**Hand-over note after the visit to the county survey co-operative**

Two-person crews here photograph villages and quarries for 3D maps. With one camera they must fly every site several times. They want a six-rotor mapping aircraft with a five-view oblique camera: one view straight down and four outward at 45 degrees. The member firms would take 60 a year.

**Flight.** 1,600 mm between opposite rotor axes, as their permits say. Take-off mass 12 kg. Payload 3 kg, with the camera counted in. Half an hour's hover on 22.2 V, which suits their chargers; they plan field charging on a hover draw of 1,020 W. Each rotor must reach 51 N for gusts.

**Pictures.** 25 mm a pixel or finer in the middle of each view from 120 m, with every exposure logged against satellite position.

**In the field.** They land on stubble and field margins: blades at least 550 mm up, 100 mm free under the camera, and no lasting damage from a level touchdown at 1.5 m/s. Light rain and dust are normal.

**Transport.** It must come apart by hand, and its largest piece must fit a van bay of 1,100 x 950 x 650 mm. Batteries are changed by hand too. Crews put it together at dawn, so any mix-up that would crash it must be impossible. Repairs are done at a depot with hand tools, by swapping parts.

**Fits to.** Their other payloads hang from four M4 screws on an 88 mm square under the belly. Keep that pattern.

**Cost.** 4,000 dollars for the airframe and camera body, without motors, electronics, battery and optics.

**Our means.** Lathes, mills, sheet-metal work, a router and an assembly room. Suppliers cast, forge, extrude, mould, print, bend tube, cut gears, make springs and circuit boards, paint and anodise. None of them lays up carbon.

**Design reasoning**

## Where the brief pinches

At 12 kg each rotor carries 12 x 9.81 / 6 = 20 N in the hover. The cases that size the structure are:

- **Gust:** 51 N up at one rotor, 800 mm out.
- **Touchdown:** 1.5 m/s, level, on four legs.
- **Payload:** 3 kg hanging, or 30 N.

Half an hour at 1,020 W, using 80% of the pack, needs 1,020 x 0.5 / 0.8 = 638 Wh. Six cells of 30 Ah give 666 Wh and weigh 3.55 kg. With motors, controllers and propellers that makes 6.2 kg, so mass will be the hard target.

## A large, slow propeller

Neighbouring rotors stand 800 mm apart. A 29-inch propeller, 736 mm across, leaves 64 mm between tips. The ideal hover power is then 510 W; blades, motors and controllers lose about as much again, which lands near 1,020 W. A 27-inch propeller would need 7% more.

At 51 N the ideal power is 357 W a rotor, roughly 530 W at the shaft, or 1.7 N m at 3,000 rpm. A direct-drive 170 KV motor gives 1.1 N m continuously and 1.68 N m at its 30 A peak. Hover takes about 0.7 N m. Full thrust is for seconds only, with no torque to spare.

## Blades up, arms off

| Choice | Taken | Alternative | Why it loses |
|---|---|---|---|
| Arm line | level root, then 18° up | level throughout | blades at 493 mm, not 620 |
| Transport | arms unplug | arms fold sideways beside the hub | stopped by the next hinge, they still span about 1,190 mm, over the 1,100 bay |
| Arm material | rolled aluminium | straight carbon tube, about 30 g lighter | must leave the hub at 13°, so flat rings can't clamp its socket |
| Legs | fixed arches | retracting | the fixed skids are already out of view |

The arm tube is 38 x 0.8 mm. The gust gives 51 N x 0.56 m = 29 N m at its root, or 34 MPa on 852 mm³. Stiffness matters more: the tip rises 2.7 mm. A 1 mm wall would add about 200 g over six arms.

## No arm in the wrong socket

A turned spigot slides into a 40 mm socket, and a hand collar, M45 x 1.5, draws it home. The socket's pin enters a slot 16 mm before home, the thread catches at 12 and the electrical contacts meet at 7.4, so nothing delicate does the aligning.

The pin stands 45° to one side of the bottom for clockwise rotors and to the other side for anticlockwise ones. Every spigot has both slots, and a rib on the plug carrier blocks the wrong one. An arm held upright therefore enters only a socket of its own spin; given a quarter turn, it is stopped by the oblong connector.

On a common screw circle either hand of propeller would fit any motor. So the clockwise propellers and their motors have a 23 mm circle and the anticlockwise ones 26 mm, drilled to order: a wrong propeller's holes lie 1.5 mm off the threads. The bore is closed on top. Upside down, a propeller would stand 6 mm up on the motor's pilot, and its screws, which go 5 mm into the motor, would not reach the thread. With the plate under their heads left off, they would still catch by 16 - 9 - 6 = 1 mm. A motor is changed only with its arm.

All six pods are black, since a red nose arm could change places with a black one of its spin and show the pilot a false nose. The red is a mark of about 70 x 55 mm, bonded to the hub's nose.

## Keeping 35 N m out of the nylon

At the hub the moment is 51 N x 0.678 m = 35 N m. A printed nylon shell has about a fortieth of aluminium's stiffness and would let the rotors nod. The sockets run through the shell and lie between two 1.5 mm aluminium rings, 48.4 mm apart. Each ring sees 34.6 / 0.0484 = about 715 N, over three rivets an arm and a bond. The shell then closes and braces this frame.

## Legs that spring

Each leg is a 22 x 1 mm tube, bolted into a cross tube that joins left and right, so its moment bypasses the shell. Taking 500 MPa as yield, 331 mm³ carries 165 N m, or 560 N at a 0.295 m lever. With about 30 mm of spring (an estimate), four legs store 4 x ½ x 560 x 0.03 = 34 J. At the 13.8 kg that this design comes to, the touchdown brings 15.5 J of speed and 3 J of sinking weight, 18.5 J in all. In 6061-T6 the same tubes would store only 10 J, so the legs are 7075-T6.

Touchdown peaks near 1,650 N, about 12 g. The battery deck and the camera mount must stand that too, which is still to be calculated.

The skids lie about 24° off an oblique lens's axis, and its half-diagonal is 19°.

## Five views that stay aligned

A 24-megapixel sensor 23.5 mm wide has 3.9 µm pixels. Straight down, a 25 mm lens gives 3.9 x 120 / 25 = 19 mm on the ground. The oblique views look 170 m along the slope, where 35 mm would give 19 mm square to the view but 27 mm along level ground. They get 40 mm lenses: 3.9 x 170 / 40 = 16.6 mm, which level ground stretches to 16.6 / cos 45° = 23.5 mm. The view is an eighth narrower than at 35 mm, and the flight lines are spaced to suit.

All five modules screw to one folded aluminium cradle. The nylon housing carries only the windows and their hoods.

The camera hangs from a plate that rests on twelve silicone balls. That plate sits above the fixed one, so a torn ball can't drop the camera. A screwed ring releases the camera by hand. The fixed plate uses the 88 mm pattern.

## Power, wires and rain

Hover draws 46 A at 1,020 W and full thrust 180 A, through an anti-spark plug that is also the isolator. A distribution board feeds the arms, with power and throttle wires inside the tubes. The camera's exposure pulse goes to the satellite receiver, which logs it.

The lid has a gasket, each arm joint an O-ring, and pods and tubes have drains. Air enters through the belly and leaves by drooping gills.

## Materials and processes

| Pieces | Material | Process | What it asks |
|---|---|---|---|
| Hub shells, nose mark, lid, camera housing, pod necks and covers | PA12 | powder printing, paint | no tool at 60 to 360 a year; powder must get out |
| Motor pods, 360 a year | PA6-GF30 | injection moulding | 0.6° draft, slides for the tube entry |
| Rings, motor plates | 6061-T6 | laser cutting, drilling | flat |
| Sockets, spigots, collars, release | 6061-T6 | turning, anodising | fits allow for the coat |
| Arm tubes | 6061-T6 | rolling | wide bend |
| Struts, cross tubes | 7075-T6 | rolling | radius wide enough for hard temper |
| Deck, tray, mount plates | phenolic laminate | routing | flat, screwed |
| Camera cradle | 5052-H32 | laser cutting, bending | wings at 45° |

The cost aim decides the pods: an estimated 39 dollars each with the tool's share, against 104 printed.

## Building and mending

Cross tubes and legs go into the lower shell first, then the radios. The riveted frame follows, then the upper shell, distribution board, flight controller and deck. Arms are built complete on the bench and plugged in. Camera and lid follow, and propellers go on last. A depot swaps a whole arm by hand. Four thumb screws free the battery deck, and the distribution board lifts out through the lower ring with its battery socket.

## Check

| Target | Verdict |
|---|---|
| 1,600 mm diagonal | met |
| Take-off mass 12 kg | **missed**: about 13.8 kg with this camera, estimated; more with a full 3 kg payload |
| Hover draw 1,020 W | **missed**: 1,020 x (13.8/12)^1.5 = 1,260 W |
| 30 minutes | **missed**: 666 x 0.8 / 1,260 = 25 minutes |
| 22.2 V | met |
| 51 N a rotor | not shown: it takes about 1.7 N m and the motor peaks at 1.68, so a motor with more torque has to be chosen, then tested |
| Payload 3 kg | to be tested; 2.5 N a ball in the hover against 5.9 rated, but about 30 N in a 12 g touchdown, for which the mount needs stiffer balls or firm stops |
| 25 mm a pixel | met: 19 mm straight down, 23.5 mm along level ground in the oblique views |
| Exposure log | to be tested |
| Blades 550 mm up | met, about 620 mm |
| 100 mm under camera | met at rest, about 125 mm; to be tested in a 1.5 m/s touchdown, where the legs take some 22 mm for a moment. That leaves the balls 3 mm; if they give more at 12 g, the hanger posts must be shortened |
| Touchdown 1.5 m/s | to be tested; 34 J against 18.5 J |
| Rain and dust | to be tested |
| Van bay | met, 980 x 825 x 555 mm |
| Apart by hand, battery by hand | met: collars, release ring, latch, straps, plug |
| Depot repair by swapping parts | met for whole arms, legs, boards and camera; **missed** for the hub, whose shells and frame are bonded and change as one |
| No crash by mix-up | **missed** in part: the screws of a propeller put on upside down without its plate catch by 1 mm. Otherwise met for the crews: the pins keep each arm to its spin, the screw circles keep each propeller to its motor, and arms of one spin are alike; at the depot it rests on the rule that a motor is changed only with its arm |
| Four M4 on 88 mm | met |
| 4,000 dollars | not costed; moulded pods, rolled tubes and routed plates serve it, but all made pieces must be priced before release |

The extra mass is the price of metal and nylon in place of carbon. The motors' supply has no fuse beyond the pack's own protection; its trip current, above 180 A but low enough to save the wires, is still to be agreed with the pack's maker. A touchdown on one leg overloads that leg before the others help: it stores about 8 J of the 18.5 J. That stays open until the co-operative says how unevenly crews land; stronger struts may be needed.

## Next

The model that follows has no black camera, lighter airframe, screwed hub or shorter propeller screws; all four points hold up its release, and so do the motor, the camera mount, the pack's trip current and the prices left open above.

1. Paint the camera black, since it hangs below the red nose mark and is red on every side; then try how far off the mark shows.
2. Ask the co-operative: 12 kg, and with it the draw and the half hour, needs 1.8 kg off airframe and camera, more at full payload. Should we look for a carbon supplier, or would 13.8 kg, 1,260 W and 25 minutes do? And how unevenly do crews land?
3. Screw the hub's shells to each other and to the frame, over a gasket, instead of bonding them; test its stiffness. Still to be worked out are the places of the screws and the way the gasket passes the six sockets.
4. Fit propeller screws of 14 mm: they go 14 - 9 - 2 = 3 mm into the motor, and upside down they end 1 mm short of it even without the plate.

design.py (build123d, millimetres) builds the pieces and their assembly, and ends with product, the parts list, where each made piece names the folder of its shop programs. Its other words: bodies: what moves as one, the first standing still; joins: how the copies of a body hold; joints: a tree, each at 0 in the pose drawn; after: joints that move first; holds_by: the pair that keeps a setting, or hand, or load; stops: copies that meet at the end of a range; followers: pushed along until they touch; order: each copy with the way it comes from, and how far; show: about six seconds of the product at work; carries: the load of its use; yearly: how many are made in a year; spec: the ratings, loads, sizes and flows of such a product; drives: what moves each axis; tools: tool points with their payload; balances: it walks, flies, swims or balances; harnesses: wires and cables with their ends, holds and runs, cut to length. Part 1 of 4:

FILE: design.py
"""Mapping hexacopter, 1600 mm diagonal, with a five-lens oblique camera. The nose (red mark) points to +y."""

from functools import cache
from math import cos, radians, sin, tan

from build123d import *


CUT = Mode.SUBTRACT
PITCH = {2.5: 0.45, 3: 0.5, 4: 0.7}  # metric coarse threads
CLEAR = {2.2: 2.5, 2.5: 2.9, 3: 3.4, 4: 4.5}  # their clearance holes
INSERT_L = {2.5: 4, 3: 5, 4: 6}  # heat-set inserts
LOCK_NUTS = {3: (5.5, 4), 4: (7, 5)}  # ISO 10511: across flats, high
RIVET_D, RIVET_HOLE = 3, 3.1
KEY_D, KEY_L, KEY_SLOT, KEY_MOUTH, KEY_FLARE, KEY_SPARE = 3, 6, 3.1, 6, 2.5, 0.5  # grooved pins that clock the couplings, and their slots
FINE = 1.5  # pitch of the collars' threads
GLUE, SINTER_GLUE = 0.15, 0.2  # bond lines, a side
DRAFT = 0.6  # degrees, on moulded pieces
TAPER = tan(radians(DRAFT))


def corners(x, y):
    return [(x, y), (-x, y), (-x, -y), (x, -y)]


def polar(radius, angle):
    return radius * cos(radians(angle)), radius * sin(radians(angle))


def circle_of(radius, count, start=0):
    return [polar(radius, start + 360 * k / count) for k in range(count)]


# Rotors, counted anticlockwise from the right-hand arm
ARM_COUNT, MOTOR_R = 6, 800
BEARINGS = [360 // ARM_COUNT * k for k in range(ARM_COUNT)]
NOSE_ARM = 1  # one of the two beside the nose
SPIN = [-1, 1] * 3  # +1 is anticlockwise from above
PROP_ANGLES = [3, 38, 172, 85, 80, 79]
VOLTS, ARM_AMPS, AVIONICS_AMPS, CAMERA_AMPS, MODULE_AMPS, FAN_AMPS = 22.2, 7.5, 1.3, 0.7, 0.3, 0.05  # in the hover

BELLY, RIM_Z, ARM_Z = 362, 485, 431
WALL, FLOOR_T, RIM_T = 1.6, 2, 3
FLOOR = BELLY + FLOOR_T
BILGE_R, WAIST_R, RIM_R, MOUTH_R = 141, 153, 136, 124
BILGE_ROUND, WAIST_ROUND = 24, 140
UPSTAND_H = 9  # keeps rain out and backs the gasket
BOSS_ROOT, BOSS_ROOT_D, BOSS_END, BOSS_D, BOSS_FLARE, BOSS_BLEND = 130, 64, 166, 52, 200, 8
LAP_H, LAP_T, LAP_ROOT, LAP_ARC = 10, 1.2, 3, 38  # the shells' bonded lap, from arm to arm
RIB_T, RIB_SIDE, RIB_FOOT, RIB_BRACKET, FLOOR_RIB_H = 2, 33, 56, 93, 5
BRACKET_R, BRIDGE_H = 96, 3.5
BELLY_VENT, BELLY_VENTS, BELLY_VENT_L, AIR_SLOT, AIR_PITCH = (103, 150), 6, 20, 3, 5.5  # radius, bearing; air comes in through the belly
GILL_BEARINGS, GILL_R, GILL_Z, GILL_L, GILL_PAD, GILL_DROOP = (30, 150), 140, 469, 30, 6, 40  # and leaves by gills that shed rain
GROMMET_HOLE, GROMMET_BORE, GROMMET_OD, GROMMET_BARB, GROMMET_LIP = 12, 8, 16, 13.6, 2
GROMMET_XY = [polar(100, a) for a in (30, 210, 330)]
NOSE_MARK_T, NOSE_MARK_ARC, NOSE_MARK_Z = 1.2, 28, (372, 428)  # a red skin on the lower shell, between the nose arms

# Lid, hinge and latch
GASKET_H, GASKET_W, GASKET_SQUEEZE, GASKET_IN = 8, 4, 1.3, MOUTH_R + WALL  # soft foam, squeezed from outside, so it can't bow the lid
LID_SEAM, BUMPER_D, BUMPER_H, BUMPER_SUNK, BUMPER_XY = 1.4, 6, 5, 2.75, [(-4, -133.2), (4, -133.2)]  # the latch squeezes two rubber bumpers by 0.85
LID_Z, LID_WALL, CROWN_Z, CROWN_T = RIM_Z + LID_SEAM, 1.4, 521, 3
LID_SHOULDER, LID_CROWN = (129, 507, 22), (65, 521, 180)  # radius, height, rounding
SKIRT_R, SKIRT_T, SKIRT_TOP, SKIRT_END, SKIRT_HOLES = GASKET_IN + GASKET_W - GASKET_SQUEEZE, 1.2, 496, (108, 510), 24  # closes the rim to a box
LID_FLANGE_T, LID_OPEN, LID_RESTS = 2, 189, [(-108, 66), (108, 66)]  # open, the lid lies on the collars of the nose arms
PAD_R, PAD_LEAN, PAD_DEEP = 137.5, 18, 7.5
HINGE_L, HINGE_W, HINGE_T, HINGE_BARREL, HINGE_PIN, HINGE_HOLE = 30, 22, 0.9, 3.6, 1.8, (6.6, 10)  # butt hinge 30 x 22
HINGE_R, HINGE_SET, HINGE_DRILL, HINGE_SINK, HINGE_INSERT_Z = 138, 6, 2.8, 4.6, -0.3  # each leaf is set back, so the hinge never folds shut
LATCH_L, LATCH_W, LATCH_T, LATCH_BAIL, LATCH_WIRE = 40, 15, 0.8, 15, 1.8  # toggle latch 40 x 15
LATCH_PIVOT_Z, LATCH_BAIL_Z, LATCH_NOSE, LATCH_CRANK, LATCH_PIN, LATCH_TAIL = 5, 3.6, 3.8, 4, 2, 21
LATCH_HOLES, LATCH_HOLE, LATCH_OPEN = [(-6.5, 0), (-17, 0)], 2.7, 110
CATCH_X, CATCH_L, CATCH_HOOK, CATCH_HOLES = 2, 9.5, 7.5, [(6, -4.25), (6, 4.25)]
PLINTH_D, PLINTH_TOP_D, PLINTH_H, PLINTH_BORE = 84, 68, 12, 26
PUCK_D, PUCK_H, PUCK_XY = 64, 18, circle_of(22, 3, 30)
PUCK_GASKET_T, PUCK_GASKET_SUNK, PUCK_GASKET_IN, PUCK_GASKET_OUT, PUCK_GASKET_PLAY = 3, 2, 26, 30, 0.5
PANEL_R, PANEL_Z, PANEL_LEAN, PANEL_T, PANEL_H = 148.5, 400, 10, 6, 20
LAMP_D, BUTTON_D, BUTTON_X, BUTTON_TRAVEL, PANEL_DEPTH, TAB_L, TAB_PITCH = 8, 12, -20, 1.5, 18, 5, 5

# Arm coupling: spigot 40 H8/e7 and collar M45 x 1.5, which slide on their anodising
COUPLING_BORE, COUPLING_THREAD = 40, 45
SOCKET_R, SOCKET_L, STUB_D, STUB_L, STUB_BORE, RELIEF_W = 105, 132, 48, 117, 45.6, 3  # the socket runs through the hub's wall into the frame
HEAD_D, HEAD_L, HEAD_FLATS, FRAME_RIVET_R = 49.5, 32, 48.4, (112, 122, 132)  # its inner end lies between the frame's two rings
ROOT_R, CAGE_SCREW_R, CAGE_STOP_R, CAGE_STOP_D, COUPLING_L = 184, 189, 194, 44, 31
NOSE_D, NOSE_L, NOSE_BORE, NOSE_BORE_L = 39.93, 33, 37.4, 16
SPIGOT_FLANGE_D, SPIGOT_FLANGE, SPIGOT_L, SPIGOT_BORE = 43, 3, 76, 34
SPIGOT_R = SOCKET_R + SOCKET_L - NOSE_L
SEAL_BORE, SEAL_CORD, GROOVE_D, GROOVE_W, GROOVE_Z = 37, 1.5, 37.6, 2, 21
KEY_DEEP = 14.5  # from the spigot's tip to the pin: the key meets 16 before the arm is home, the thread 12, the connector 7.4
KEY_ANGLE = 45  # from the underside, to one side for each sense of spin; the spare hole drains the socket
COLLAR_D, COLLAR_L, COLLAR_LIP, COLLAR_BORE = 52, 21, 3.5, 38.6
LOCK_CORD, LOCK_MOUTH, COLLAR_LOCK, RELEASE_LOCK = 2, 2.5, 42, 57  # an O-ring in each thread relief drags in the nut's mouth, so it can't shake loose
FLUTES, FLUTE_D, FLUTE_DEEP, FLUTE_L = 14, 8, 1.2, 14
ARM_RIVET_R, DRAIN_D = 270, 2.5
ROOT_W, ROOT_H, ROOT_FLANGE, ROOT_NOSE, ROOT_BACK, ROOT_FACE = 21, 10, 2, 8, 10, 12  # XT90I connector
CARRIER_L, CARRIER_RIM, ROOT_GAP = 8, 1.2, 0.6  # the flange seats before the connector bottoms
ROOT_LIP, ROOT_LEAD, ROOT_FLOAT, ROOT_END_PLAY, CAGE_T, CAGE_FOOT = 2, 0.6, 0.8, 0.3, 2, 12  # the hub's half floats in a cage

ARM_D, ARM_WALL, ARM_LEVEL, ARM_BEND_R, ARM_RISE, ARM_TAIL = 38, 0.8, 60, 690, 18, 274
ARM_START = SPIGOT_R + NOSE_L + SPIGOT_FLANGE
KNEE_R = ARM_START + ARM_LEVEL + ARM_BEND_R * sin(radians(ARM_RISE))
KNEE_Z = ARM_Z + ARM_BEND_R * (1 - cos(radians(ARM_RISE)))

# Its origin is where the arm's axis meets the rotor's
POD_Z = KNEE_Z + (MOTOR_R - KNEE_R) * tan(radians(ARM_RISE))
POD_D, POD_TOP_D, POD_TOP, POD_WAIST, POD_CURVE, POD_WALL = 118, 98, 54, -15, 250, 1.5
POD_DROP, POD_EDGE = 35, 0.4  # the underside lies parallel to the arm
NECK_TIP, NECK_TIP_D, NECK_ROOT, NECK_ROOT_D, NECK_CURVE = -102, 41, -42, 63, 250
TUBE_END = ARM_TAIL - (MOTOR_R - KNEE_R) / cos(radians(ARM_RISE))  # along the neck
BULKHEAD_X, BULKHEAD_FOOT, BULKHEAD_EYE, WEB_T = -34.5, -42, 41, 1.4  # the tube runs through the wall into a bulkhead under the motor
ENTRY_X, ENTRY_Z, ENTRY_H, ENTRY_W, NECK_KEY_W = -53, -15, 49, ARM_D + 2 * GLUE, 24  # the neck's key fills the wall's slot over the tube
TONGUE_W, TONGUE_T, POD_RIVET_Z, POD_RIVET_SEAT, POD_RIVET_SPAN = 14, 2, -69, 7.5, 47  # on each side a rivet goes through neck, pod and tube
LEDGE_Z, LEDGE_R, LEDGE_T, LUG_D, LUG_FOOT, PLATE_PLAY = 33, 43, 2, 8, -10, 0.2  # the motor plate lies on four lugs, well under the bell, centred by their webs
LEDGE_XY = circle_of(LEDGE_R, 4, 45)
COVER_H, COVER_T, COVER_LIP, COVER_PLAY, BLISTER_D, BLISTER_H = 6, 1.2, 2, 0.3, 24, 10
COVER_TAB, COVER_SCREW_Z, COVER_PILOT, VENT_X, VENT_L, VENT_W = 5, 5, 1.7, (-40, -30, -20, 20, 30, 40), 44, 4
PLATE_T, PLATE_HUB_D, PLATE_BORE, PLATE_ROOT_W, PLATE_EAR_D = 3, 50, 22, 20, 7.2
PLATE_Z = LEDGE_Z - PLATE_T
LUG_Z = PLATE_Z - LEDGE_T - INSERT_L[3]

# Motor 8112, speed controller, propeller 29 x 9.5
BELL_D, BELL_LOW, BELL_TOP, BELL_T, SEAT_D, SEAT_Z = 87, 6, 30, 2.5, 34, 36
MOTOR_BASE_T, MOTOR_XY, MOTOR_LEAD_X = 6, circle_of(18, 4, 45), 37  # four M4 on a 36 circle
STATOR_D, STATOR_Z, STACK, TEETH, MAGNETS, MAGNET_T, AIR_GAP = 81, 11, 12, 36, 42, 1.5, 0.3
SHAFT_D, RACE_D, RACE_OD, RACE_W, RACE_Z, TOWER_D = 15, 17.9, 24, 5, (3, 21), 29  # two bearings 6802
PROP_XY = {-1: circle_of(11.5, 4, 45), 1: circle_of(13, 4)}  # by spin: four M3 on a 23 or a 26 circle, so neither hand fits the other's motor
PILOT_D, PROP_PILOT_H, PROP_HUB_D, PROP_HUB_T = 10, 6, 38, 9  # the propeller's bore is closed on top, so upside down its screws fall short, as long as its plate is on
PROP_PLATE_D, PROP_PLATE_T = 33, 2
# radius, chord, blade angle, thickness
BLADE = [(8, 28, 0, 7), (35, 31, 12, 7), (70, 52, 23, 6), (120, 68, 19, 5), (180, 63, 13, 4),
         (250, 50, 9, 3), (310, 36, 7, 2.4), (350, 23, 6, 1.8), (368, 8, 6, 1.2)]
ESC_X, ESC_L, ESC_W, ESC_H, ESC_FOOT, ESC_XY = -6, 50, 46, 17, 5, [(0, -29), (0, 29)]
ESC_PHASE_X, ESC_POWER_X, ESC_SIGNAL = 9, -7, (-24, 14)

SKID_X, SKID_Z, SKID_D, SKID_WALL, SKID_L = 400, 11, 12, 1, 974
FOOT_D, FOOT_L, FOOT_END = 16, 24, 3
SHOE_D, SHOE_L = 2 * SKID_Z, 20  # it stands on a rubber sleeve beside each tee
STRUT_Y, STRUT_LEAN, STRUT_SPLAY = 128, 5, 6.5
STRUT_D, STRUT_WALL, STRUT_START, STRUT_KNEE, STRUT_BEND_R, STRUT_BEND, STRUT_TOP = 22, 1, 8, 42, 350, 75, 60
CROSS_D, CROSS_WALL, CROSS_BEND_R, CROSS_DEEP, TUNNEL_T = 25, 1.4, 200, 56, 2.2  # a cross tube, let into the belly, joins each left strut to the right one
LEG_BOLT_Z, LEG_BOLT_HOLE, LEG_PAD_D, LEG_PAD_IN, LEG_NUT_Z = 18, 4.1, 14, 20, 16
TEE_D, TEE_H, TEE_EYE_D, TEE_L, TEE_SLIT, TEE_EAR_W, TEE_SCREW = 26, 36, 15.6, 40, 2, 9, (-17, 31)

# Inside the hub
RING_T, RING_IN, RING_OUT, RING_EDGE, RING_SCALLOP, RING_NOSE, RING_ROUND = 1.5, 78, 141, 118, 160, 133, 5  # the frame: a ring under the arm sockets and one over them
RING_TOP, UPPER_RING_Z = ARM_Z - HEAD_FLATS / 2, ARM_Z + HEAD_FLATS / 2
RING_Z, BAY_R, FEED_NOTCH_W, FEED_NOTCH_Y = RING_TOP - RING_T, 105, 28, 94  # the battery's bay is a hexagon, with BAY_R to each side
SHELF_Z, SHELF_R, SHELF_L = UPPER_RING_Z + RING_T + SINTER_GLUE, 136, 70  # six shelves are bonded on the upper ring, so the hub's wall is the web between the rings
DECK_POST_L, DECK_T, DECK_W, DECK_PLAY, DECK_SLOT_W, DECK_SLOT_PITCH, WASHER_T = 20, 3, 148, 2, 7, 16, 0.5
DECK_Z = RING_TOP + DECK_POST_L
PAD_L, PAD_W, PAD_T, PAD_Y = 200, 20, 1, 44
BATTERY_L, BATTERY_W, BATTERY_H, BATTERY_LEAD = 206, 118, 68, (-76, 44)
BATTERY_Z = DECK_Z + DECK_T + PAD_T
STRAP_X, STRAP_W, STRAP_T = 50, 20, 1.2
MAIN_Y, MAIN_W, MAIN_T, MAIN_EAR, MAIN_H, MAIN_BACK, MAIN_PITCH, MAIN_PLUG_H = 86, 28, 13, 20, 14, 4, 13, 20  # QS8-S connector
BOARD_Z, BOARD_T, BOARD_D, BOARD_XY, BOARD_HOLE = 374, 2, 138, corners(30, 22), 3.2
OUTLET_R, SIGNAL_SIDE = 60, [-15, -15, 15, 15, -15, 15]  # the arms' sockets on the power board
INLET_PITCH, INLET_HOLE = 14, 4.4  # for the battery wires
PWM_XY, SUPPLY_XY, CAMERA_OUTLET = (-7, -58), (8, -58), polar(58, 210)
STANDOFF_L, BOBBIN_D, BOBBIN_H = 15, 8, 8
TRAY_Z, TRAY_T, TRAY_W = BOARD_Z + BOARD_T + STANDOFF_L + BOBBIN_H, 2, 70
PILOT_W, PILOT_L, PILOT_H, PILOT_XY = 44, 76, 15, corners(16, 30)
# the flight controller's JST GH sockets: x, y, the way that they face, pins
PILOT_PORTS = {"pwm": (-5, -38, 270, 7), "power": (6.5, -38, 270, 6), "rc": (16, -38, 270, 3), "panel": (-15.5, -38, 270, 4),
               "gnss": (14, 38, 90, 6), "rtk": (22, -29, 0, 7), "radio": (-22, 29, 180, 4)}
PORT_Z = 9
BOX_X, BOX_W, BOX_L, BOX_H, BOX_XY, BOX_PORT = 92, 34, 56, 14, [(-9, -20), (-9, 20)], (-4, -22)  # radio and RTK unit
SMA_D, SMA_PITCH, SMA_L, SMA_NUT_T = 6.35, 0.706, 10, 2  # SMA, 1/4-36
RADIO_JACKS, RTK_JACKS, EVENT_PORT = [(10, -18), (10, 18)], [(10, 0)], (-10, 22)
RECEIVER_Y, RECEIVER_W, RECEIVER_L, RECEIVER_H = -90, 20, 30, 9

# Aerials
STUB_AERIAL_D, STUB_AERIAL_L = 9, 44
MAST_R, MAST_D, MAST_H, MAST_WALL = 207, 20, 72, 2
CLAMP_D, CLAMP_W, CLAMP_SCREW = 54, 16, 31  # slit collar
HELIX_D, HELIX_L = 26, 52

# Camera mount
BELLY_XY, BELLY_BOSS_Z, SPACER_D, SPACER_L = corners(44, 44), 371, 8, 20  # four M4 on an 88 square
MOUNT_T, MOUNT_D, MOUNT_BORE = 2, 154, 52
BELLY_PLATE_Z = BELLY - SPACER_L - MOUNT_T
DAMPER_R, DAMPER_SPREAD, DAMPER_D, DAMPER_H, DAMPER_NECK, DAMPER_BARB = 69, 33, 16, 12, 8, 1.5  # twelve balls
DAMPER_XY = [polar(DAMPER_R, 90 * k + side * DAMPER_SPREAD) for k in range(4) for side in (-1, 0, 1)]
FLOAT_Z = BELLY_PLATE_Z + MOUNT_T + DAMPER_H
POST_D, POST_EDGE, POST_TAP, HANGER_L, CAMERA_POST_L, HANGER_X, HANGER_Y, HANGER_PLAY = 6, 0.3, 8, 55, 36, 54, 24, 2.5
HANGER_MIDDLE, HANGER_MARGIN = 38, 6
HANGER_XY = corners(HANGER_X, HANGER_Y) + [(0, HANGER_MIDDLE), (0, -HANGER_MIDDLE)]
HANGER_PLATE_Z = FLOAT_Z - HANGER_L - MOUNT_T
RELEASE_D, RELEASE_THREAD, RELEASE_BORE, RELEASE_L, RELEASE_FLANGE, RELEASE_WEB = 66, 60, 52, 16, 3, 5  # M60 x 1.5
RELEASE_NOSE, RELEASE_LIP_D, RELEASE_NECK, RELEASE_CUP, RELEASE_EYE, RELEASE_RING_L = 10.5, 58, 4, 46, 24, 19
RELEASE_KEY, RELEASE_MOUTH = 7.5, 6.5  # the pin meets 9 before the camera is home, the ring's thread 6
RELEASE_XY = circle_of(18, 4, 45)
RELEASE_Z = HANGER_PLATE_Z - RELEASE_L - RELEASE_FLANGE - RELEASE_NECK

# Camera; its origin is the middle of its top
CAMERA_Z = RELEASE_Z - CAMERA_POST_L
CAMERA_W, CAMERA_ROUND, CAMERA_H, CAMERA_EDGE, CAMERA_SEAM, TOP_T, TOP_EDGE = 210, 45, 103, 14, 7, 2, 3
PORT_R, PORT_DROP, PORT_TILT, NADIR_DROP, BARREL_D, BARREL_L = 110, 81, 45, 110, 90, 50
HOOD_D, HOOD_RIM, HOOD_SKIRT_D, HOOD_L, WINDOW_D, WINDOW_T, WINDOW_Z = 87, 2, 80, 11, 66, 2, 8
LENS_D, LENS_GAP, LENS_L, NADIR_LENS_L, LENS_THREAD = 54, 14, 36, 24, 39  # M39 x 1
MODULE_H, MODULE_W, MODULE_T, MODULE_XY, MODULE_EYE = 50, 56, 22, corners(12, 20), 16
TOP_R = 99
TOP_XY = circle_of(TOP_R, 4)
CRADLE_T, CRADLE_BEND, CRADLE_W, CRADLE_END, CRADLE_SCREW_R, CLINCH_HOLE = 1.5, 2, 52, 100, 92, 4.2
CRADLE_Z = -NADIR_DROP + LENS_GAP + NADIR_LENS_L + MODULE_T
CRADLE_H = -CAMERA_SEAM - CRADLE_T - CRADLE_Z
MODULE_BACK = LENS_GAP + LENS_L + MODULE_T
WING_SEAT = (MODULE_BACK * cos(radians(PORT_TILT)) - PORT_DROP - CRADLE_Z) / sin(radians(PORT_TILT))  # up the wing to the lens axis
WING_FOOT = PORT_R - MODULE_BACK * sin(radians(PORT_TILT)) - WING_SEAT * cos(radians(PORT_TILT))
SYNC_W, SYNC_T, SYNC_ROUND, SYNC_XY, SYNC_STANDOFF = 76, 1.6, 8, corners(27, 27), 8  # camera board
SYNC_R, SYNC_PORTS = 33, {"power": (-33, -14), "trigger": (33, -14), "data": (13, 33), "nadir": (14, 0), "fan": (-14, 33)}
LEAD_XY, LEAD_TURN = [(-18, -72), (72, 18), (0, 74)], (180, 0)  # M8 sockets: power, trigger, data
LEAD_THREAD, LEAD_TAIL, LEAD_FLANGE, ELBOW_Z, ELBOW_L = 10, 15, 3, 15.5, 24
FAN_X, FAN_W, FAN_T, FAN_BORE, FAN_HUB, FAN_STRUT, FAN_BLADES, FAN_XY = -70, 40, 10, 37.4, 21, 2, 7, corners(16, 16)  # blows filtered air down over the modules
FAN_DROP, FILTER_D, FILTER_T, CAMERA_VENT_R, CAMERA_VENT_L = 8, 37, 3, 70, 22

# Frames
FLIP = Rot(180, 0, 0)
ARMS = [Rot(0, 0, a) for a in BEARINGS]
PODS = [arm * Pos(MOTOR_R, 0, POD_Z) for arm in ARMS]
MOTORS = [pod * Pos(0, 0, LEDGE_Z) for pod in PODS]
ROTORS = [motor * Rot(0, 0, turn - a) for motor, turn, a in zip(MOTORS, PROP_ANGLES, BEARINGS)]
NECK = Rot(0, 90 - ARM_RISE, 0)
POD_FLOOR = Pos(0, 0, -POD_DROP) * Rot(0, -ARM_RISE, 0)
TEES = [Rot(0, 0, a) * Pos(SKID_X, side * STRUT_Y, SKID_Z) * Rot(0, -STRUT_LEAN, 0) for a in (0, 180) for side in (-1, 1)]
STRUTS = [tee * Rot(0, 0, side * STRUT_SPLAY) for tee, side in zip(TEES, (-1, 1, -1, 1))]
STRUT_TIP = Pos(-STRUT_BEND_R, 0, STRUT_KNEE) * Rot(0, -STRUT_BEND, 0) * Pos(STRUT_BEND_R, 0, STRUT_TOP)
LEG_SEATS = [strut * STRUT_TIP for strut in STRUTS]  # z runs on into the hub
LEG_BOLTS = [seat * Pos(0, 0, -LEG_BOLT_Z) * Rot(0, -90, 0) for seat in LEG_SEATS]  # z points down
CROSS_MOUTH, CROSS_WAY = (LEG_SEATS[0] * Pos(0, 0, -CROSS_DEEP)).position, Plane(LEG_SEATS[0]).z_dir
CROSS_BEND = 2 * CROSS_WAY.get_angle(Vector(-1, 0, 0))
CROSS_LEG = -CROSS_MOUTH.X / CROSS_WAY.X - CROSS_BEND_R * tan(radians(CROSS_BEND / 2))
CROSS_TUBES = [Rot(0, 0, a) * Plane(CROSS_MOUTH, x_dir=Vector(1, 0, 0) - CROSS_WAY * CROSS_WAY.X, z_dir=CROSS_WAY).location for a in (0, 180)]
CROSS_BOLTS = [CROSS_TUBES[0].inverse() * LEG_BOLTS[k] for k in (0, 3)]
SKIDS = [Pos(side * SKID_X, 0, SKID_Z) * Rot(90, 0, 0) for side in (1, -1)]
GILLS = [Rot(0, 0, a) * Pos(GILL_R, 0, GILL_Z) * Rot(0, 90 - PAD_LEAN, 0) for a in GILL_BEARINGS]  # z points out of the wall
HINGE, LATCH_PAD = (Rot(0, 0, a) * Pos(r, 0, RIM_Z + LID_SEAM / 2) * Rot(0, 90 - PAD_LEAN, 0) * Rot(0, 0, 180) for r, a in ((HINGE_R, 90), (PAD_R, 270)))
LEAVES = {way: HINGE * Pos(0, 0, HINGE_BARREL / 2) * Rot(0, way * HINGE_SET, 0) * Pos(0, 0, -HINGE_BARREL / 2) for way in (-1, 1)}  # on the hub, on the lid
CATCH = LATCH_PAD * Pos(CATCH_X, 0, 0)
LATCH = CATCH * Pos(LATCH_WIRE - LATCH_BAIL + 0.05, 0, 0)
HINGE_LOW, HINGE_HIGH = ([LEAVES[way] * Pos(way * HINGE_HOLE[0], side * HINGE_HOLE[1], HINGE_INSERT_Z) for side in (-1, 1)] for way in (-1, 1))
LATCH_LOW, LATCH_HIGH = [LATCH * Pos(p) for p in LATCH_HOLES], [CATCH * Pos(p) for p in CATCH_HOLES]
WALL_TIE, LID_TIE = Pos(14, 143.8, 452) * Rot(102, 0, 0), Rot(0, 0, -37) * Pos(0, 86, 515.2) * Rot(168, 0, 0)  # for the cable that crosses the hinge
LAMP = Pos(0, -PANEL_R, PANEL_Z) * Rot(90 + PANEL_LEAN, 0, 0)
BUTTON = LAMP * Pos(BUTTON_X, 0, 0)
BRACKET_XY = [tuple((arm * Pos(BRACKET_R, side * RIB_SIDE)).position)[:2] for arm in ARMS for side in (-1, 1)]
DECK_XY = [BRACKET_XY[k] for k in (2, 5, 8, 11)]
RING_XY = [p for p in BRACKET_XY if p not in DECK_XY]
RTK, RADIO = (Rot(0, 0, a) * Pos(BOX_X, 0, FLOOR) for a in (0, 180))
JACKS = [RTK * Pos(p) for p in RTK_JACKS] + [RADIO * Pos(p) for p in RADIO_JACKS]
BOX_SCREWS = [box * Pos(p) for box in (RTK, RADIO) for p in BOX_XY]
RECEIVER = Pos(0, RECEIVER_Y, RING_TOP)
FRAME_RIVET_XY = [polar(r, a) for a in BEARINGS for r in FRAME_RIVET_R]
MAIN, MAIN_XY = Pos(0, MAIN_Y, DECK_Z), [(-MAIN_EAR, MAIN_Y), (MAIN_EAR, MAIN_Y)]
PILOT = Pos(0, 0, TRAY_Z + TRAY_T)
MAST = Pos(MAST_R, 0, ARM_Z)
CAMERA = Pos(0, 0, CAMERA_Z)
FAN = CAMERA * Pos(FAN_X, 0, -FAN_DROP - FAN_T)
DIAGONAL = Rot(0, 0, 45)
QUARTERS = [Rot(0, 0, 90 * k) for k in range(4)]
OBLIQUES = [DIAGONAL * turn * Pos(PORT_R, 0, -PORT_DROP) * Rot(0, 180 - PORT_TILT, 0) for turn in QUARTERS]  # z looks out
PORTS = OBLIQUES + [DIAGONAL * Pos(0, 0, -NADIR_DROP) * Rot(0, 180, 0)]
CRADLE = CAMERA * DIAGONAL * Pos(0, 0, CRADLE_Z)
CRADLE_XY = circle_of(CRADLE_SCREW_R, 4)
ELBOWS = [CAMERA * Pos(p) * Rot(0, 0, a) for p, a in zip(LEAD_XY, LEAD_TURN)]


def on_arm(radius):
    """On the level part of an arm: z points outward, x down."""
    return Pos(radius, 0, ARM_Z) * Rot(0, 90, 0)


SIDES = [Rot(90, 0, 0), Rot(-90, 0, 0)]
COVER_SCREWS = [Pos(0, 0, COVER_SCREW_Z) * side * Pos(0, 0, POD_D / 2) for side in SIDES]
ROOTS = [arm * on_arm(0) for arm in ARMS]
KEYS = {spin: Rot(0, 0, spin * KEY_ANGLE) for spin in (-1, 1)}  # about an arm; x points to the pin
ARM_TIP = Pos(-ARM_BEND_R, 0, ARM_LEVEL) * Rot(0, -ARM_RISE, 0) * Pos(ARM_BEND_R, 0, ARM_TAIL)
TIP_RIVETS = [ARM_TIP * Pos(0, 0, POD_RIVET_Z - TUBE_END) * side for side in SIDES]


# Features that many pieces share
def outline(points, plane=Plane.XZ):
    """A closed sketch through (u, v) or (u, v, rounding)."""
    with BuildSketch(plane) as sketch:
        Polygon(*[p[:2] for p in points], align=None)
        for u, v, radius in (p for p in points if len(p) == 3):
            fillet(sketch.vertices().sort_by_distance((u, v, 0))[0], radius)
    return sketch.sketch


def flare(points, at, radius):
    """A half section to revolve whose side from points[at] to the next is an arc."""
    with BuildSketch(Plane.XZ) as sketch:
        with BuildLine():
            Polyline(*points[at + 1:], *points[:at + 1])
            RadiusArc(points[at], points[at + 1], radius)
        make_face()
    return sketch.sketch


def revolved(section):
    with BuildPart() as body:
        revolve(section, Axis.Z)
    return body.part


def rod(d, low, high, mode=Mode.ADD):
    with Locations((0, 0, (low + high) / 2)):
        Cylinder(d / 2, high - low, mode=mode)


def block(length, width, low, high, mode=Mode.ADD, x=0, y=0):
    with Locations((x, y, (low + high) / 2)):
        Box(length, width, high - low, mode=mode)


def hexagon(flats, low, high, mode=Mode.ADD):
    with BuildSketch(Plane.XY.offset(low)) as sketch:
        RegularPolygon(flats / 2, 6, major_radius=False)
    extrude(sketch.sketch, amount=high - low, mode=mode)


def slab(length, width, rounding, low, high):
    with BuildSketch(Plane.XY.offset(low)) as sketch:
        RectangleRounded(length, width, rounding)
    extrude(sketch.sketch, amount=high - low)


def insert_hole(d, top=0, lead=0.1):
    rod(d + 1, top - INSERT_L[d] - 1.5, top + lead, CUT)


def ring_of(outside, bore, low, high):
    with BuildPart() as ring:
        rod(outside, low, high)
        rod(bore, low, high, CUT)
    return ring.part


def tie_bridge():
    block(4, 8, -0.6, BRIDGE_H)
    block(4, 4, 0.5, BRIDGE_H - 1.3, CUT)


def gh_socket(pins):
    """The mouth of a JST GH socket at z = 0, its row along x."""
    block(1.25 * pins + 1.5, 4.4, -3.1, 1, CUT)


def key_outline(deep):
    """A slot with a flared mouth at x = 0, for a pin that comes to rest at x = -deep."""
    end, half, mouth = -deep - KEY_SPARE, KEY_SLOT / 2, KEY_MOUTH / 2
    with BuildSketch() as sketch:
        with BuildLine():
            Polyline((end, half), (-KEY_FLARE, half), (0, mouth), (KEY_MOUTH, mouth), (KEY_MOUTH, -mouth), (0, -mouth), (-KEY_FLARE, -half), (end, -half))
            ThreePointArc((end, -half), (end - half, 0), (end, half))
        make_face()
    return sketch.sketch


def key_slot(mouth, deep, outside):
    """What the slot takes from the +x side of a tube that ends at z = mouth."""
    with BuildPart() as slot:
        extrude(Plane((0, 0, mouth), x_dir=(0, 0, 1), z_dir=(1, 0, 0)) * key_outline(deep), amount=outside / 2 + 1, dir=(1, 0, 0))
    return slot.part


def air_slots(count, length, low, high):
    with BuildPart() as slots:
        with BuildSketch(Plane.XY.offset(low)):
            with GridLocations(AIR_PITCH, 1, count, 1):
                SlotOverall(length, AIR_SLOT, rotation=90)
        extrude(amount=high - low)
    return slots.part


# Hub and lid
def hub_section(wall, floor, top):
    return outline([(0, floor), (BILGE_R - wall, floor, BILGE_ROUND - wall), (WAIST_R - wall, ARM_Z, WAIST_ROUND - wall),
                    (RIM_R - wall + (RIM_Z - top) * tan(radians(PAD_LEAN)), top), (0, top)])


def rim_pads(way):
    """The flat seats of hinge and latch: the lid's share (1) or the hub's (-1)."""
    with BuildPart() as pads:
        with Locations(LEAVES[way]):
            block(HINGE_W + 1, HINGE_L + 4, -PAD_DEEP, 0)
        with Locations(LATCH):
            block(2 * LATCH_TAIL + 6, LATCH_W + 3, -PAD_DEEP, 0)
        split(bisect_by=Plane.XY.offset(LID_Z if way > 0 else RIM_Z), keep=Keep.TOP if way > 0 else Keep.BOTTOM)
    return pads.part


def tunnel(d, beyond):
    """Follows a cross tube, and is open toward the inside of its bend."""
    with BuildPart() as body:
        with BuildSketch(Plane.XY.offset(-beyond)):
            with Locations((-CROSS_D, 0)):
                SlotCenterToCenter(2 * CROSS_D, d)
        sweep(path=bent_path(-beyond, CROSS_LEG, CROSS_BEND_R, CROSS_BEND, CROSS_LEG + beyond))
    return body.part


def wall_bosses():
    """What stands through the hub's wall: the pads of hinge, latch and panel."""
    with BuildPart() as bosses:
        add(rim_pads(-1))
        with BuildSketch(Plane(LAMP * Pos(BUTTON_X / 2, 0))):
            SlotCenterToCenter(-BUTTON_X, PANEL_H)
        extrude(amount=-PANEL_T)
    return bosses.part


def hub_room():
    """The air inside the hub, less bosses, ribs, brackets, shelves and tunnels."""
    roof = tunnel(CROSS_D + 2 * (SINTER_GLUE + TUNNEL_T), CROSS_D)
    with BuildPart() as rib:
        extrude(outline([(RIB_FOOT, BELLY), (WAIST_R, BELLY), (WAIST_R, RING_Z), (RIB_BRACKET, RING_Z),
                         (RIB_BRACKET, FLOOR + FLOOR_RIB_H, 8), (RIB_FOOT, FLOOR + FLOOR_RIB_H)]), amount=RIB_T / 2, both=True)
        with Locations((BRACKET_R, 0)):
            rod(9, RING_Z - 9, RING_Z)
    with BuildPart() as bridge:
        tie_bridge()
    with BuildPart() as shelf:
        block(WAIST_R, SHELF_L, SHELF_Z, SHELF_Z + RIB_T, x=WAIST_R / 2)
        rod(2 * SHELF_R, SHELF_Z, SHELF_Z + RIB_T, CUT)
    with BuildPart() as room:
        revolve(hub_section(WALL, FLOOR, RIM_Z - RIM_T), Axis.Z)
        add([wall_bosses(), WALL_TIE * bridge.part, *[arm * shelf.part for arm in ARMS]], mode=CUT)
        with Locations(*BUMPER_XY):
            rod(BUMPER_D + 4, RIM_Z - BUMPER_SUNK - RIB_T, RIM_Z, CUT)
        with Locations(*BOARD_XY):
            rod(8, BELLY, BOARD_Z, CUT)
        with Locations(*BELLY_XY):
            rod(12, BELLY, BELLY_BOSS_Z, CUT)
        with Locations(*[DIAGONAL * turn for turn in QUARTERS]):  # ties each payload boss to the floor ribs
            with Locations((Vector(BELLY_XY[0]).length, 0)), GridLocations(1, 28, 1, 2):
                block(RIB_T, 18, BELLY, FLOOR + FLOOR_RIB_H, CUT)
        with Locations(*ARMS[:3]):
            block(RIB_T, 4 * RIB_SIDE, BELLY, FLOOR + FLOOR_RIB_H, CUT)
        with Locations(*GILLS):
            block(4 * AIR_PITCH, GILL_L + 2 * RIB_T, -GILL_PAD, 2, CUT, x=-3)
        with Locations(*CROSS_TUBES):
            add(roof, mode=CUT)
        with Locations(*LEG_BOLTS):
            rod(LEG_PAD_D, -LEG_PAD_IN, 0, CUT)
        with Locations(*ARMS), GridLocations(1, 2 * RIB_SIDE, 1, 2):
            add(rib.part, mode=CUT)
    return room.part


@cache
def hub_body():
    """Both shells, before they are parted."""
    boss = revolved(flare([(0, BOSS_ROOT), (BOSS_ROOT_D / 2, BOSS_ROOT), (BOSS_D / 2, BOSS_END), (0, BOSS_END)], 1, BOSS_FLARE))
    groove, inlet = tunnel(CROSS_D + 2 * SINTER_GLUE, CROSS_D), air_slots(BELLY_VENTS, BELLY_VENT_L, BELLY - 1, FLOOR + 1)
    with BuildPart() as nut_trap:
        hexagon(LOCK_NUTS[4][0] + 2 * GLUE, -LEG_PAD_IN, -LEG_NUT_Z)
    with BuildPart() as hub:
        revolve(hub_section(0, BELLY, RIM_Z).rotate(Axis.Z, 30), Axis.Z)
        with Locations(*ROOTS):
            add(boss)
        fillet(hub.edges().filter_by(GeomType.BSPLINE), BOSS_BLEND)
        rod(2 * (MOUTH_R + WALL), RIM_Z - 1, RIM_Z + UPSTAND_H)
        rod(2 * MOUTH_R, RIM_Z - RIM_T - 1, RIM_Z + UPSTAND_H, CUT)
        add(wall_bosses())
        with Locations(*BUMPER_XY):
            rod(BUMPER_D + 0.6, RIM_Z - BUMPER_SUNK, RIM_Z, CUT)
        with Locations(*ROOTS):
            rod(STUB_D + 2 * SINTER_GLUE, BOSS_ROOT, BOSS_END, CUT)
        with Locations(*CROSS_TUBES):
            add(groove, mode=CUT)
        with Locations(*LEG_BOLTS):
            rod(CLEAR[4], -LEG_PAD_IN, 0, CUT)
            add(nut_trap.part, mode=CUT)
        with Locations(*BELLY_XY):  # the payload pulls its inserts onto a shoulder
            rod(CLEAR[4], BELLY - 1, BOARD_Z, CUT)
            rod(5, BELLY_BOSS_Z - INSERT_L[4], BOARD_Z, CUT)
        with Locations(*GROMMET_XY):
            rod(GROMMET_HOLE, BELLY - 1, FLOOR + 1, CUT)
        with Locations(*JACKS):
            rod(SMA_D + 0.35, -FLOOR_T - 1, 1, CUT)
        with Locations(*BOX_SCREWS):
            rod(CLEAR[3], -FLOOR_T - 1, 1, CUT)
        with PolarLocations(BELLY_VENT[0], 1, BELLY_VENT[1]):
            add(inlet, mode=CUT)
        with Locations(*GILLS), GridLocations(1.5 * AIR_PITCH, 1, 2, 1), Locations(Rot(0, GILL_DROOP, 0)):
            block(AIR_SLOT, GILL_L, -2 * GILL_PAD, GILL_PAD, CUT)
        for place, d in ((LAMP, LAMP_D), (BUTTON, BUTTON_D)):
            with Locations(place):
                rod(d + 0.3, -PANEL_T - 1, 1, CUT)
        with Locations(*HINGE_LOW, *LATCH_LOW):
            insert_hole(2.5, lead=1)
        add(hub_room(), mode=CUT)
        with Locations(*[(*p, RING_Z) for p in BRACKET_XY], *[(*p, BOARD_Z) for p in BOARD_XY]):
            insert_hole(3)
    return hub.part


def make_hub_shell():
    with BuildPart() as shell:
        add(hub_body())
        split(bisect_by=Plane.XY.offset(ARM_Z), keep=Keep.BOTTOM)
    return shell.part


def make_hub_top():
    with BuildPart() as lap:
        for inset, low, high in ((WALL / 2, ARM_Z, ARM_Z + LAP_ROOT), (WALL + SINTER_GLUE, ARM_Z - LAP_H, ARM_Z)):
            band = outline([(0, low), (WAIST_R, low), (WAIST_R, high), (0, high)]) & hub_section(inset, FLOOR, RIM_Z)
            revolve(band - hub_section(WALL + SINTER_GLUE + LAP_T, FLOOR, RIM_Z), Axis.Z, LAP_ARC)
    with BuildPart() as top:
        add(hub_body())
        split(bisect_by=Plane.XY.offset(ARM_Z), keep=Keep.TOP)
        with PolarLocations(0, ARM_COUNT, (BEARINGS[1] - LAP_ARC) / 2):
            add(lap.part)
    return top.part


def make_nose_mark():
    low, high = NOSE_MARK_Z
    outside = SINTER_GLUE + NOSE_MARK_T
    with BuildPart() as mark:
        band = outline([(0, low), (2 * WAIST_R, low), (2 * WAIST_R, high), (0, high)]) & hub_section(-outside, BELLY - outside, RIM_Z)
        revolve(band - hub_section(-SINTER_GLUE, BELLY - SINTER_GLUE, RIM_Z), Axis.Z, NOSE_MARK_ARC)
    return mark.part


def make_lid():
    (shoulder_r, shoulder_z, shoulder_round), (crown_r, _, crown_round), (end_r, end_z) = LID_SHOULDER, LID_CROWN, SKIRT_END
    flange = LID_Z + LID_FLANGE_T
    with BuildPart() as hollow:
        revolve(outline([(SKIRT_R + SKIRT_T, flange), (RIM_R - LID_WALL - 0.8, flange), (shoulder_r - LID_WALL, shoulder_z - LID_WALL + 0.2, shoulder_round - LID_WALL),
                         (end_r + 3, end_z - 0.6), (SKIRT_R + SKIRT_T, SKIRT_TOP + SKIRT_T / 2)]), Axis.Z)
        add(rim_pads(1), mode=CUT)
        with Locations(*LID_RESTS):
            rod(14, LID_Z, CROWN_Z, CUT)
    with BuildPart() as lid:
        revolve(outline([(0, LID_Z), (RIM_R, LID_Z), LID_SHOULDER, LID_CROWN, (0, CROWN_Z)]), Axis.Z)
        add(rim_pads(1))
        revolve(outline([(0, LID_Z), (SKIRT_R + LID_FLANGE_T, LID_Z), (SKIRT_R, flange), (SKIRT_R, SKIRT_TOP), SKIRT_END, (crown_r, CROWN_Z - LID_WALL, crown_round),
                         (PUCK_D / 2, CROWN_Z - LID_WALL), (PUCK_D / 2 - 4, CROWN_Z - CROWN_T), (PLINTH_BORE / 2, CROWN_Z - CROWN_T, 1),
                         (PLINTH_BORE / 2, CROWN_Z), (0, CROWN_Z)]), Axis.Z, mode=CUT)
        with PolarLocations((SKIRT_R + end_r) / 2, SKIRT_HOLES, 180 / SKIRT_HOLES):  # let the powder out
            rod(6, SKIRT_TOP, end_z - 3.2, CUT)
        add(hollow.part, mode=CUT)
        with Locations(*HINGE_HIGH, *LATCH_HIGH):
            insert_hole(2.5, lead=1)
        with Locations(LID_TIE):
            tie_bridge()
        with Locations(*PUCK_XY):
            rod(CLEAR[3], CROWN_Z - CROWN_T, CROWN_Z, CUT)
    return lid.part


def make_lid_gasket():
    return ring_of(2 * (GASKET_IN + GASKET_W), 2 * GASKET_IN, 0, GASKET_H)


def make_puck_gasket():
    return ring_of(2 * PUCK_GASKET_OUT, 2 * PUCK_GASKET_IN, 0, PUCK_GASKET_T)


def make_antenna_plinth():
    under = PLINTH_H - PUCK_GASKET_SUNK - WALL
    with BuildPart() as plinth:
        revolve(outline([(PLINTH_D / 2 - 2.5, 0), (PLINTH_D / 2, 0), (PLINTH_D / 2, 1), (PLINTH_TOP_D / 2, PLINTH_H, 2), (PLINTH_BORE / 2, PLINTH_H),
                         (PLINTH_BORE / 2, under), (PLINTH_TOP_D / 2, under)]), Axis.Z)
        with Locations(*PUCK_XY):
            rod(8, 0, PLINTH_H)
            rod(CLEAR[3], 0, PLINTH_H, CUT)
        add(ring_of(2 * (PUCK_GASKET_OUT + PUCK_GASKET_PLAY), 2 * (PUCK_GASKET_IN - PUCK_GASKET_PLAY), PLINTH_H - PUCK_GASKET_SUNK, PLINTH_H), mode=CUT)
    return plinth.part


def make_inner_ring():
    with BuildPart() as ring:
        with BuildSketch() as plan:
            Circle(RING_OUT)
            with Locations(*circle_of(RING_EDGE + RING_SCALLOP, ARM_COUNT, 90)[1:]):  # hollow from arm to arm, but not behind the notch for the battery wires
                Circle(RING_SCALLOP, mode=CUT)
            Circle(RING_IN, mode=CUT)
            with Locations((0, FEED_NOTCH_Y / 2)):
                Rectangle(FEED_NOTCH_W, FEED_NOTCH_Y, mode=CUT)
            fillet(plan.vertices().filter_by(lambda v: abs(v.Y) > 1), RING_ROUND)
            for places, d in ((FRAME_RIVET_XY, RIVET_HOLE), (BRACKET_XY + MAIN_XY, CLEAR[3])):
                with Locations(*places):
                    Circle(d / 2, mode=CUT)
        extrude(amount=RING_T)
    return ring.part


def make_upper_ring():
    with BuildPart() as ring:
        with BuildSketch(mode=Mode.PRIVATE) as bay:
            RegularPolygon(BAY_R, ARM_COUNT, major_radius=False, rotation=30)
            Rectangle(2 * RING_OUT, 2 * BAY_R, mode=Mode.INTERSECT)
        with BuildSketch() as plan:
            Circle(RING_OUT)
            Rectangle(3 * RING_OUT, 2 * RING_NOSE, mode=Mode.INTERSECT)
            add(bay.sketch, mode=CUT)
            fillet(plan.vertices().filter_by(lambda v: abs(v.Y) > 1), RING_ROUND)
            with Locations(*FRAME_RIVET_XY):
                Circle(RIVET_HOLE / 2, mode=CUT)
        extrude(amount=RING_T)
    return ring.part


def make_battery_deck():
    with BuildPart() as deck:
        with BuildSketch() as plan:
            RegularPolygon(BAY_R - DECK_PLAY, ARM_COUNT, major_radius=False, rotation=30)
            Rectangle(2 * BAY_R, DECK_W, mode=Mode.INTERSECT)
            fillet(plan.vertices(), 5)
            with GridLocations(DECK_SLOT_PITCH, 1, 11, 1):
                SlotOverall(56, DECK_SLOT_W, rotation=90, mode=CUT)
            with GridLocations(2 * STRAP_X, BATTERY_W + 5, 2, 2):
                SlotOverall(STRAP_W + 6, 5, mode=CUT)
            with Locations(*DECK_XY):
                Circle(CLEAR[3] / 2, mode=CUT)
        extrude(amount=DECK_T)
    return deck.part


def make_battery_pad():
    with BuildPart() as pad:
        slab(PAD_L, PAD_W, 3, 0, PAD_T)
    return pad.part


def make_controller_tray():
    with BuildPart() as tray:
        with BuildSketch() as plan:
            Rectangle(PILOT_W, PILOT_L - 4)
            Rectangle(TRAY_W, 2 * BOARD_XY[0][1] + 10)
            fillet(plan.vertices(), 4)
            RectangleRounded(26, 44, 6, mode=CUT)
            for places, d in ((BOARD_XY, 3), (PILOT_XY, 2.5)):
                with Locations(*places):
                    Circle(CLEAR[d] / 2, mode=CUT)
        extrude(amount=TRAY_T)
    return tray.part


def make_power_board():
    with BuildPart() as board:
        rod(BOARD_D, 0, BOARD_T)
        with Locations(*BOARD_XY):
            rod(BOARD_HOLE, 0, BOARD_T, CUT)
        with Locations((0, OUTLET_R)), GridLocations(INLET_PITCH, 1, 2, 1):
            rod(INLET_HOLE, 0, BOARD_T, CUT)
    return board.part


# Turned pieces: outside and bore as (radius, z), both from z = 0 upward
def threaded_end(thread, flange_d, flange_z, length):
    """Flange face, relief and a male thread up to the mouth."""
    root = thread / 2 - 1.2
    return [(flange_d / 2, flange_z), (root, flange_z), (root, flange_z + RELIEF_W), (thread / 2, flange_z + RELIEF_W), (thread / 2, length - 1), (thread / 2 - 1, length)]


def nut_outside(d, length):
    return [(d / 2 - 1, 0), (d / 2, 1), (d / 2, length - 0.5), (d / 2 - 0.5, length)]


def nut_bore(lip_d, thread, length, mouth):
    """Lip, relief, a female thread and the plain mouth for the locking ring."""
    relief, start, end = thread / 2 + 0.3, COLLAR_LIP + RELIEF_W, length - mouth
    return [(lip_d / 2, 0), (lip_d / 2, COLLAR_LIP), (relief, COLLAR_LIP), (relief, start), (thread / 2, start), (thread / 2, end - 0.3),
            (relief, end), (relief, length - 0.7), (relief + 0.5, length)]


TAIL_D = ARM_D - 2 * (ARM_WALL + GLUE)
SOCKET_OUT = [(HEAD_D / 2 - 0.3, 0), (HEAD_D / 2, 0.3), (HEAD_D / 2, HEAD_L), (STUB_D / 2, HEAD_L + 2), *threaded_end(COUPLING_THREAD, STUB_D, STUB_L, SOCKET_L)]
SOCKET_IN = [(STUB_BORE / 2 + 0.4, 0), (STUB_BORE / 2, 0.8), (STUB_BORE / 2, CAGE_STOP_R - SOCKET_R), (CAGE_STOP_D / 2, CAGE_STOP_R - SOCKET_R),
             (CAGE_STOP_D / 2, SOCKET_L - COUPLING_L - 3), (COUPLING_BORE / 2, SOCKET_L - COUPLING_L), (COUPLING_BORE / 2, SOCKET_L - 1), (COUPLING_BORE / 2 + 0.5, SOCKET_L)]
SPIGOT_OUT = [(NOSE_D / 2 - 0.5, 0), (NOSE_D / 2, 1), (NOSE_D / 2, GROOVE_Z), (GROOVE_D / 2, GROOVE_Z), (GROOVE_D / 2, GROOVE_Z + GROOVE_W),
              (NOSE_D / 2, GROOVE_Z + GROOVE_W), (NOSE_D / 2, NOSE_L), (SPIGOT_FLANGE_D / 2, NOSE_L), (SPIGOT_FLANGE_D / 2, NOSE_L + SPIGOT_FLANGE),
              (TAIL_D / 2, NOSE_L + SPIGOT_FLANGE), (TAIL_D / 2, SPIGOT_L - 1), (TAIL_D / 2 - 0.4, SPIGOT_L)]
SPIGOT_IN = [(NOSE_BORE / 2, 0), (NOSE_BORE / 2, NOSE_BORE_L), (SPIGOT_BORE / 2, NOSE_BORE_L + 3), (SPIGOT_BORE / 2, SPIGOT_L)]
COLLAR_OUT, COLLAR_IN = nut_outside(COLLAR_D, COLLAR_L), nut_bore(COLLAR_BORE, COUPLING_THREAD, COLLAR_L, LOCK_MOUTH)
RELEASE_SOCKET_OUT = [(RELEASE_D / 2 - 0.5, 0), (RELEASE_D / 2, 0.5), *threaded_end(RELEASE_THREAD, RELEASE_D, RELEASE_FLANGE, RELEASE_L)]
RELEASE_SOCKET_IN = [(RELEASE_EYE / 2, 0), (RELEASE_EYE / 2, RELEASE_WEB), (RELEASE_BORE / 2, RELEASE_WEB), (RELEASE_BORE / 2, RELEASE_L - 0.5), (RELEASE_BORE / 2 + 0.5, RELEASE_L)]
RELEASE_FACE = RELEASE_NECK + RELEASE_FLANGE
RELEASE_SPIGOT_L, RELEASE_FIT = RELEASE_FACE + RELEASE_NOSE, RELEASE_BORE - 0.08
RELEASE_SPIGOT_OUT = [(RELEASE_BORE / 2 - 0.5, 0), (RELEASE_BORE / 2, 0.5), (RELEASE_BORE / 2, RELEASE_NECK), (RELEASE_LIP_D / 2, RELEASE_NECK), (RELEASE_LIP_D / 2, RELEASE_FACE),
                      (RELEASE_FIT / 2, RELEASE_FACE), (RELEASE_FIT / 2, RELEASE_SPIGOT_L - 0.5), (RELEASE_FIT / 2 - 0.5, RELEASE_SPIGOT_L)]
RELEASE_SPIGOT_IN = [(RELEASE_EYE / 2, 0), (RELEASE_EYE / 2, RELEASE_FLANGE), (RELEASE_CUP / 2, RELEASE_FLANGE), (RELEASE_CUP / 2, RELEASE_SPIGOT_L)]

RELEASE_RING_OUT, RELEASE_RING_IN = nut_outside(RELEASE_D, RELEASE_RING_L), nut_bore(RELEASE_BORE + 0.6, RELEASE_THREAD, RELEASE_RING_L, RELEASE_MOUTH)


def make_arm_socket():
    with BuildPart() as socket:
        revolve(outline(SOCKET_OUT + SOCKET_IN[::-1]), Axis.Z)
        with GridLocations(HEAD_FLATS + 2, 1, 2, 1):  # the flats lie on the rings, and so set the key's angle
            block(2, HEAD_D, 0, HEAD_L + 2, CUT)
        with Locations(*[Pos(0, 0, r - SOCKET_R) * Rot(0, 90, 0) for r in FRAME_RIVET_R]):
            rod(RIVET_HOLE, -HEAD_D, HEAD_D, CUT)
        with Locations(*KEYS.values()), Locations(Pos(0, 0, SPIGOT_R + KEY_DEEP - SOCKET_R) * Rot(0, 90, 0)):
            rod(KEY_D, 0, STUB_D, CUT)
        with Locations(Pos(0, 0, CAGE_SCREW_R - SOCKET_R) * SIDES[0]):
            rod(CLEAR[2.2], -STUB_D, STUB_D, CUT)
    return socket.part


def make_socket_cage():
    """One of two like halves that close round the flange of the hub's connector."""
    wide, high, end = ROOT_W + 2 * ROOT_FLOAT, ROOT_H + 2 * ROOT_FLOAT, CAGE_STOP_R - ROOT_R
    with BuildPart() as cage:
        rod(STUB_BORE - 0.1, -CAGE_T, end)
        chamfer(cage.edges().sort_by(Axis.Z)[-1], 0.3)
        block(CAGE_FOOT, STUB_BORE, -CAGE_T, end, Mode.INTERSECT)
        slab(wide + 2 * (ROOT_LIP + CAGE_T), high + 2 * (ROOT_LIP + CAGE_T), 3, -CAGE_T, ROOT_FLANGE + ROOT_END_PLAY + CAGE_T)
        block(wide, high, -CAGE_T, end, CUT)
        block(wide + 2 * ROOT_LIP, high + 2 * ROOT_LIP, 0, ROOT_FLANGE + ROOT_END_PLAY, CUT)
        with Locations(Pos(0, 0, CAGE_SCREW_R - ROOT_R) * SIDES[0]):
            rod(COVER_PILOT, STUB_BORE / 2 - 8, STUB_D, CUT)
        split(bisect_by=Plane.XZ)
    return cage.part


def make_arm_spigot():
    with BuildPart() as spigot:
        revolve(outline(SPIGOT_OUT + SPIGOT_IN[::-1]), Axis.Z)
        add([key * key_slot(0, KEY_DEEP, NOSE_D).rotate(Axis.X, 180) for key in KEYS.values()], mode=CUT)
        with Locations(Pos(0, 0, ARM_RIVET_R - SPIGOT_R) * SIDES[0]):
            rod(RIVET_HOLE, -ARM_D, ARM_D, CUT)
        with Locations(Pos(0, 0, ARM_RIVET_R - SPIGOT_R) * Rot(0, 90, 0)):
            rod(DRAIN_D, 0, ARM_D, CUT)
    return spigot.part


FLUTE_R = COLLAR_D / 2 + FLUTE_D / 2 - FLUTE_DEEP


def make_arm_collar():
    with BuildPart() as collar:
        revolve(outline(COLLAR_OUT + COLLAR_IN[::-1]), Axis.Z)
        with PolarLocations(FLUTE_R, FLUTES):
            rod(FLUTE_D, 0, FLUTE_L, CUT)
    return collar.part


def make_plug_carrier(spin):
    """Its rib clocks it in one of the spigot's slots, and bars that slot to the pin of a socket of the other spin."""
    with BuildPart() as carrier:
        rod(NOSE_BORE - 2 * GLUE, 0, CARRIER_L)
        chamfer(carrier.edges().sort_by(Axis.Z)[-1], 0.5)
        rod(NOSE_BORE - 3.5, 0.5, CARRIER_L, CUT)
        rod(COUPLING_BORE - 1.2, -CARRIER_RIM, 0)
        block(ROOT_W + 3.5, ROOT_H + 3.5, 0, CARRIER_L)
        block(ROOT_W + 2 * GLUE, ROOT_H + 2 * GLUE, -CARRIER_RIM, CARRIER_L, CUT)
        with Locations(KEYS[spin]):
            block(2 * KEY_D + 1, KEY_MOUTH + 0.5, -CARRIER_RIM, CARRIER_L, CUT, x=COUPLING_BORE / 2)
        with Locations(KEYS[-spin]):
            block(1.8, KEY_SLOT - 2 * GLUE, -CARRIER_RIM, CARRIER_L, x=NOSE_BORE / 2)
    return carrier.part


def bent_path(start, first, radius, angle, last):
    """Up the z axis, then round toward -x."""
    with BuildLine(Plane.XZ) as path:
        Line((0, start), (0, first))
        CenterArc((-radius, first), radius, 0, angle)
        x, z = polar(radius, angle)
        run, rise = polar(last, angle + 90)
        Line((x - radius, first + z), (x - radius + run, first + z + rise))
    return path.wire()


def make_arm_tube():
    with BuildPart() as tube:
        with BuildSketch():
            Circle(ARM_D / 2)
            Circle(ARM_D / 2 - ARM_WALL, mode=CUT)
        sweep(path=bent_path(0, ARM_LEVEL, ARM_BEND_R, ARM_RISE, ARM_TAIL))
        with Locations(Pos(0, 0, ARM_RIVET_R - ARM_START) * SIDES[0], TIP_RIVETS[0]):  # parallel holes at both ends clock the pod to the spigot
            rod(RIVET_HOLE, -ARM_D, ARM_D, CUT)
        with Locations(Pos(0, 0, ARM_RIVET_R - ARM_START) * Rot(0, 90, 0)):  # rain from the pod drains ahead of the plug
            rod(DRAIN_D, 0, ARM_D, CUT)
    return tube.part


def pod_barrel(wall):
    low, spread = -2 * POD_DROP, (2 * POD_DROP + POD_WAIST) * TAPER * (wall > 0)
    return revolved(flare([(0, low), (POD_D / 2 - wall + spread, low), (POD_D / 2 - wall, POD_WAIST), (POD_TOP_D / 2 - wall, POD_TOP), (0, POD_TOP)], 2, -POD_CURVE - 10 * wall))


def pod_mouth(vent=0):
    """The way in for motor plate and motor."""
    seat, mouth = LEDGE_R + PLATE_EAR_D / 2 + PLATE_PLAY, POD_TOP_D / 2 - POD_WALL - 0.2
    with BuildPart() as way_in:
        revolve(outline([(0, PLATE_Z), (seat + vent, PLATE_Z), (mouth + vent, POD_TOP), (0, POD_TOP)]), Axis.Z)
    return way_in.part
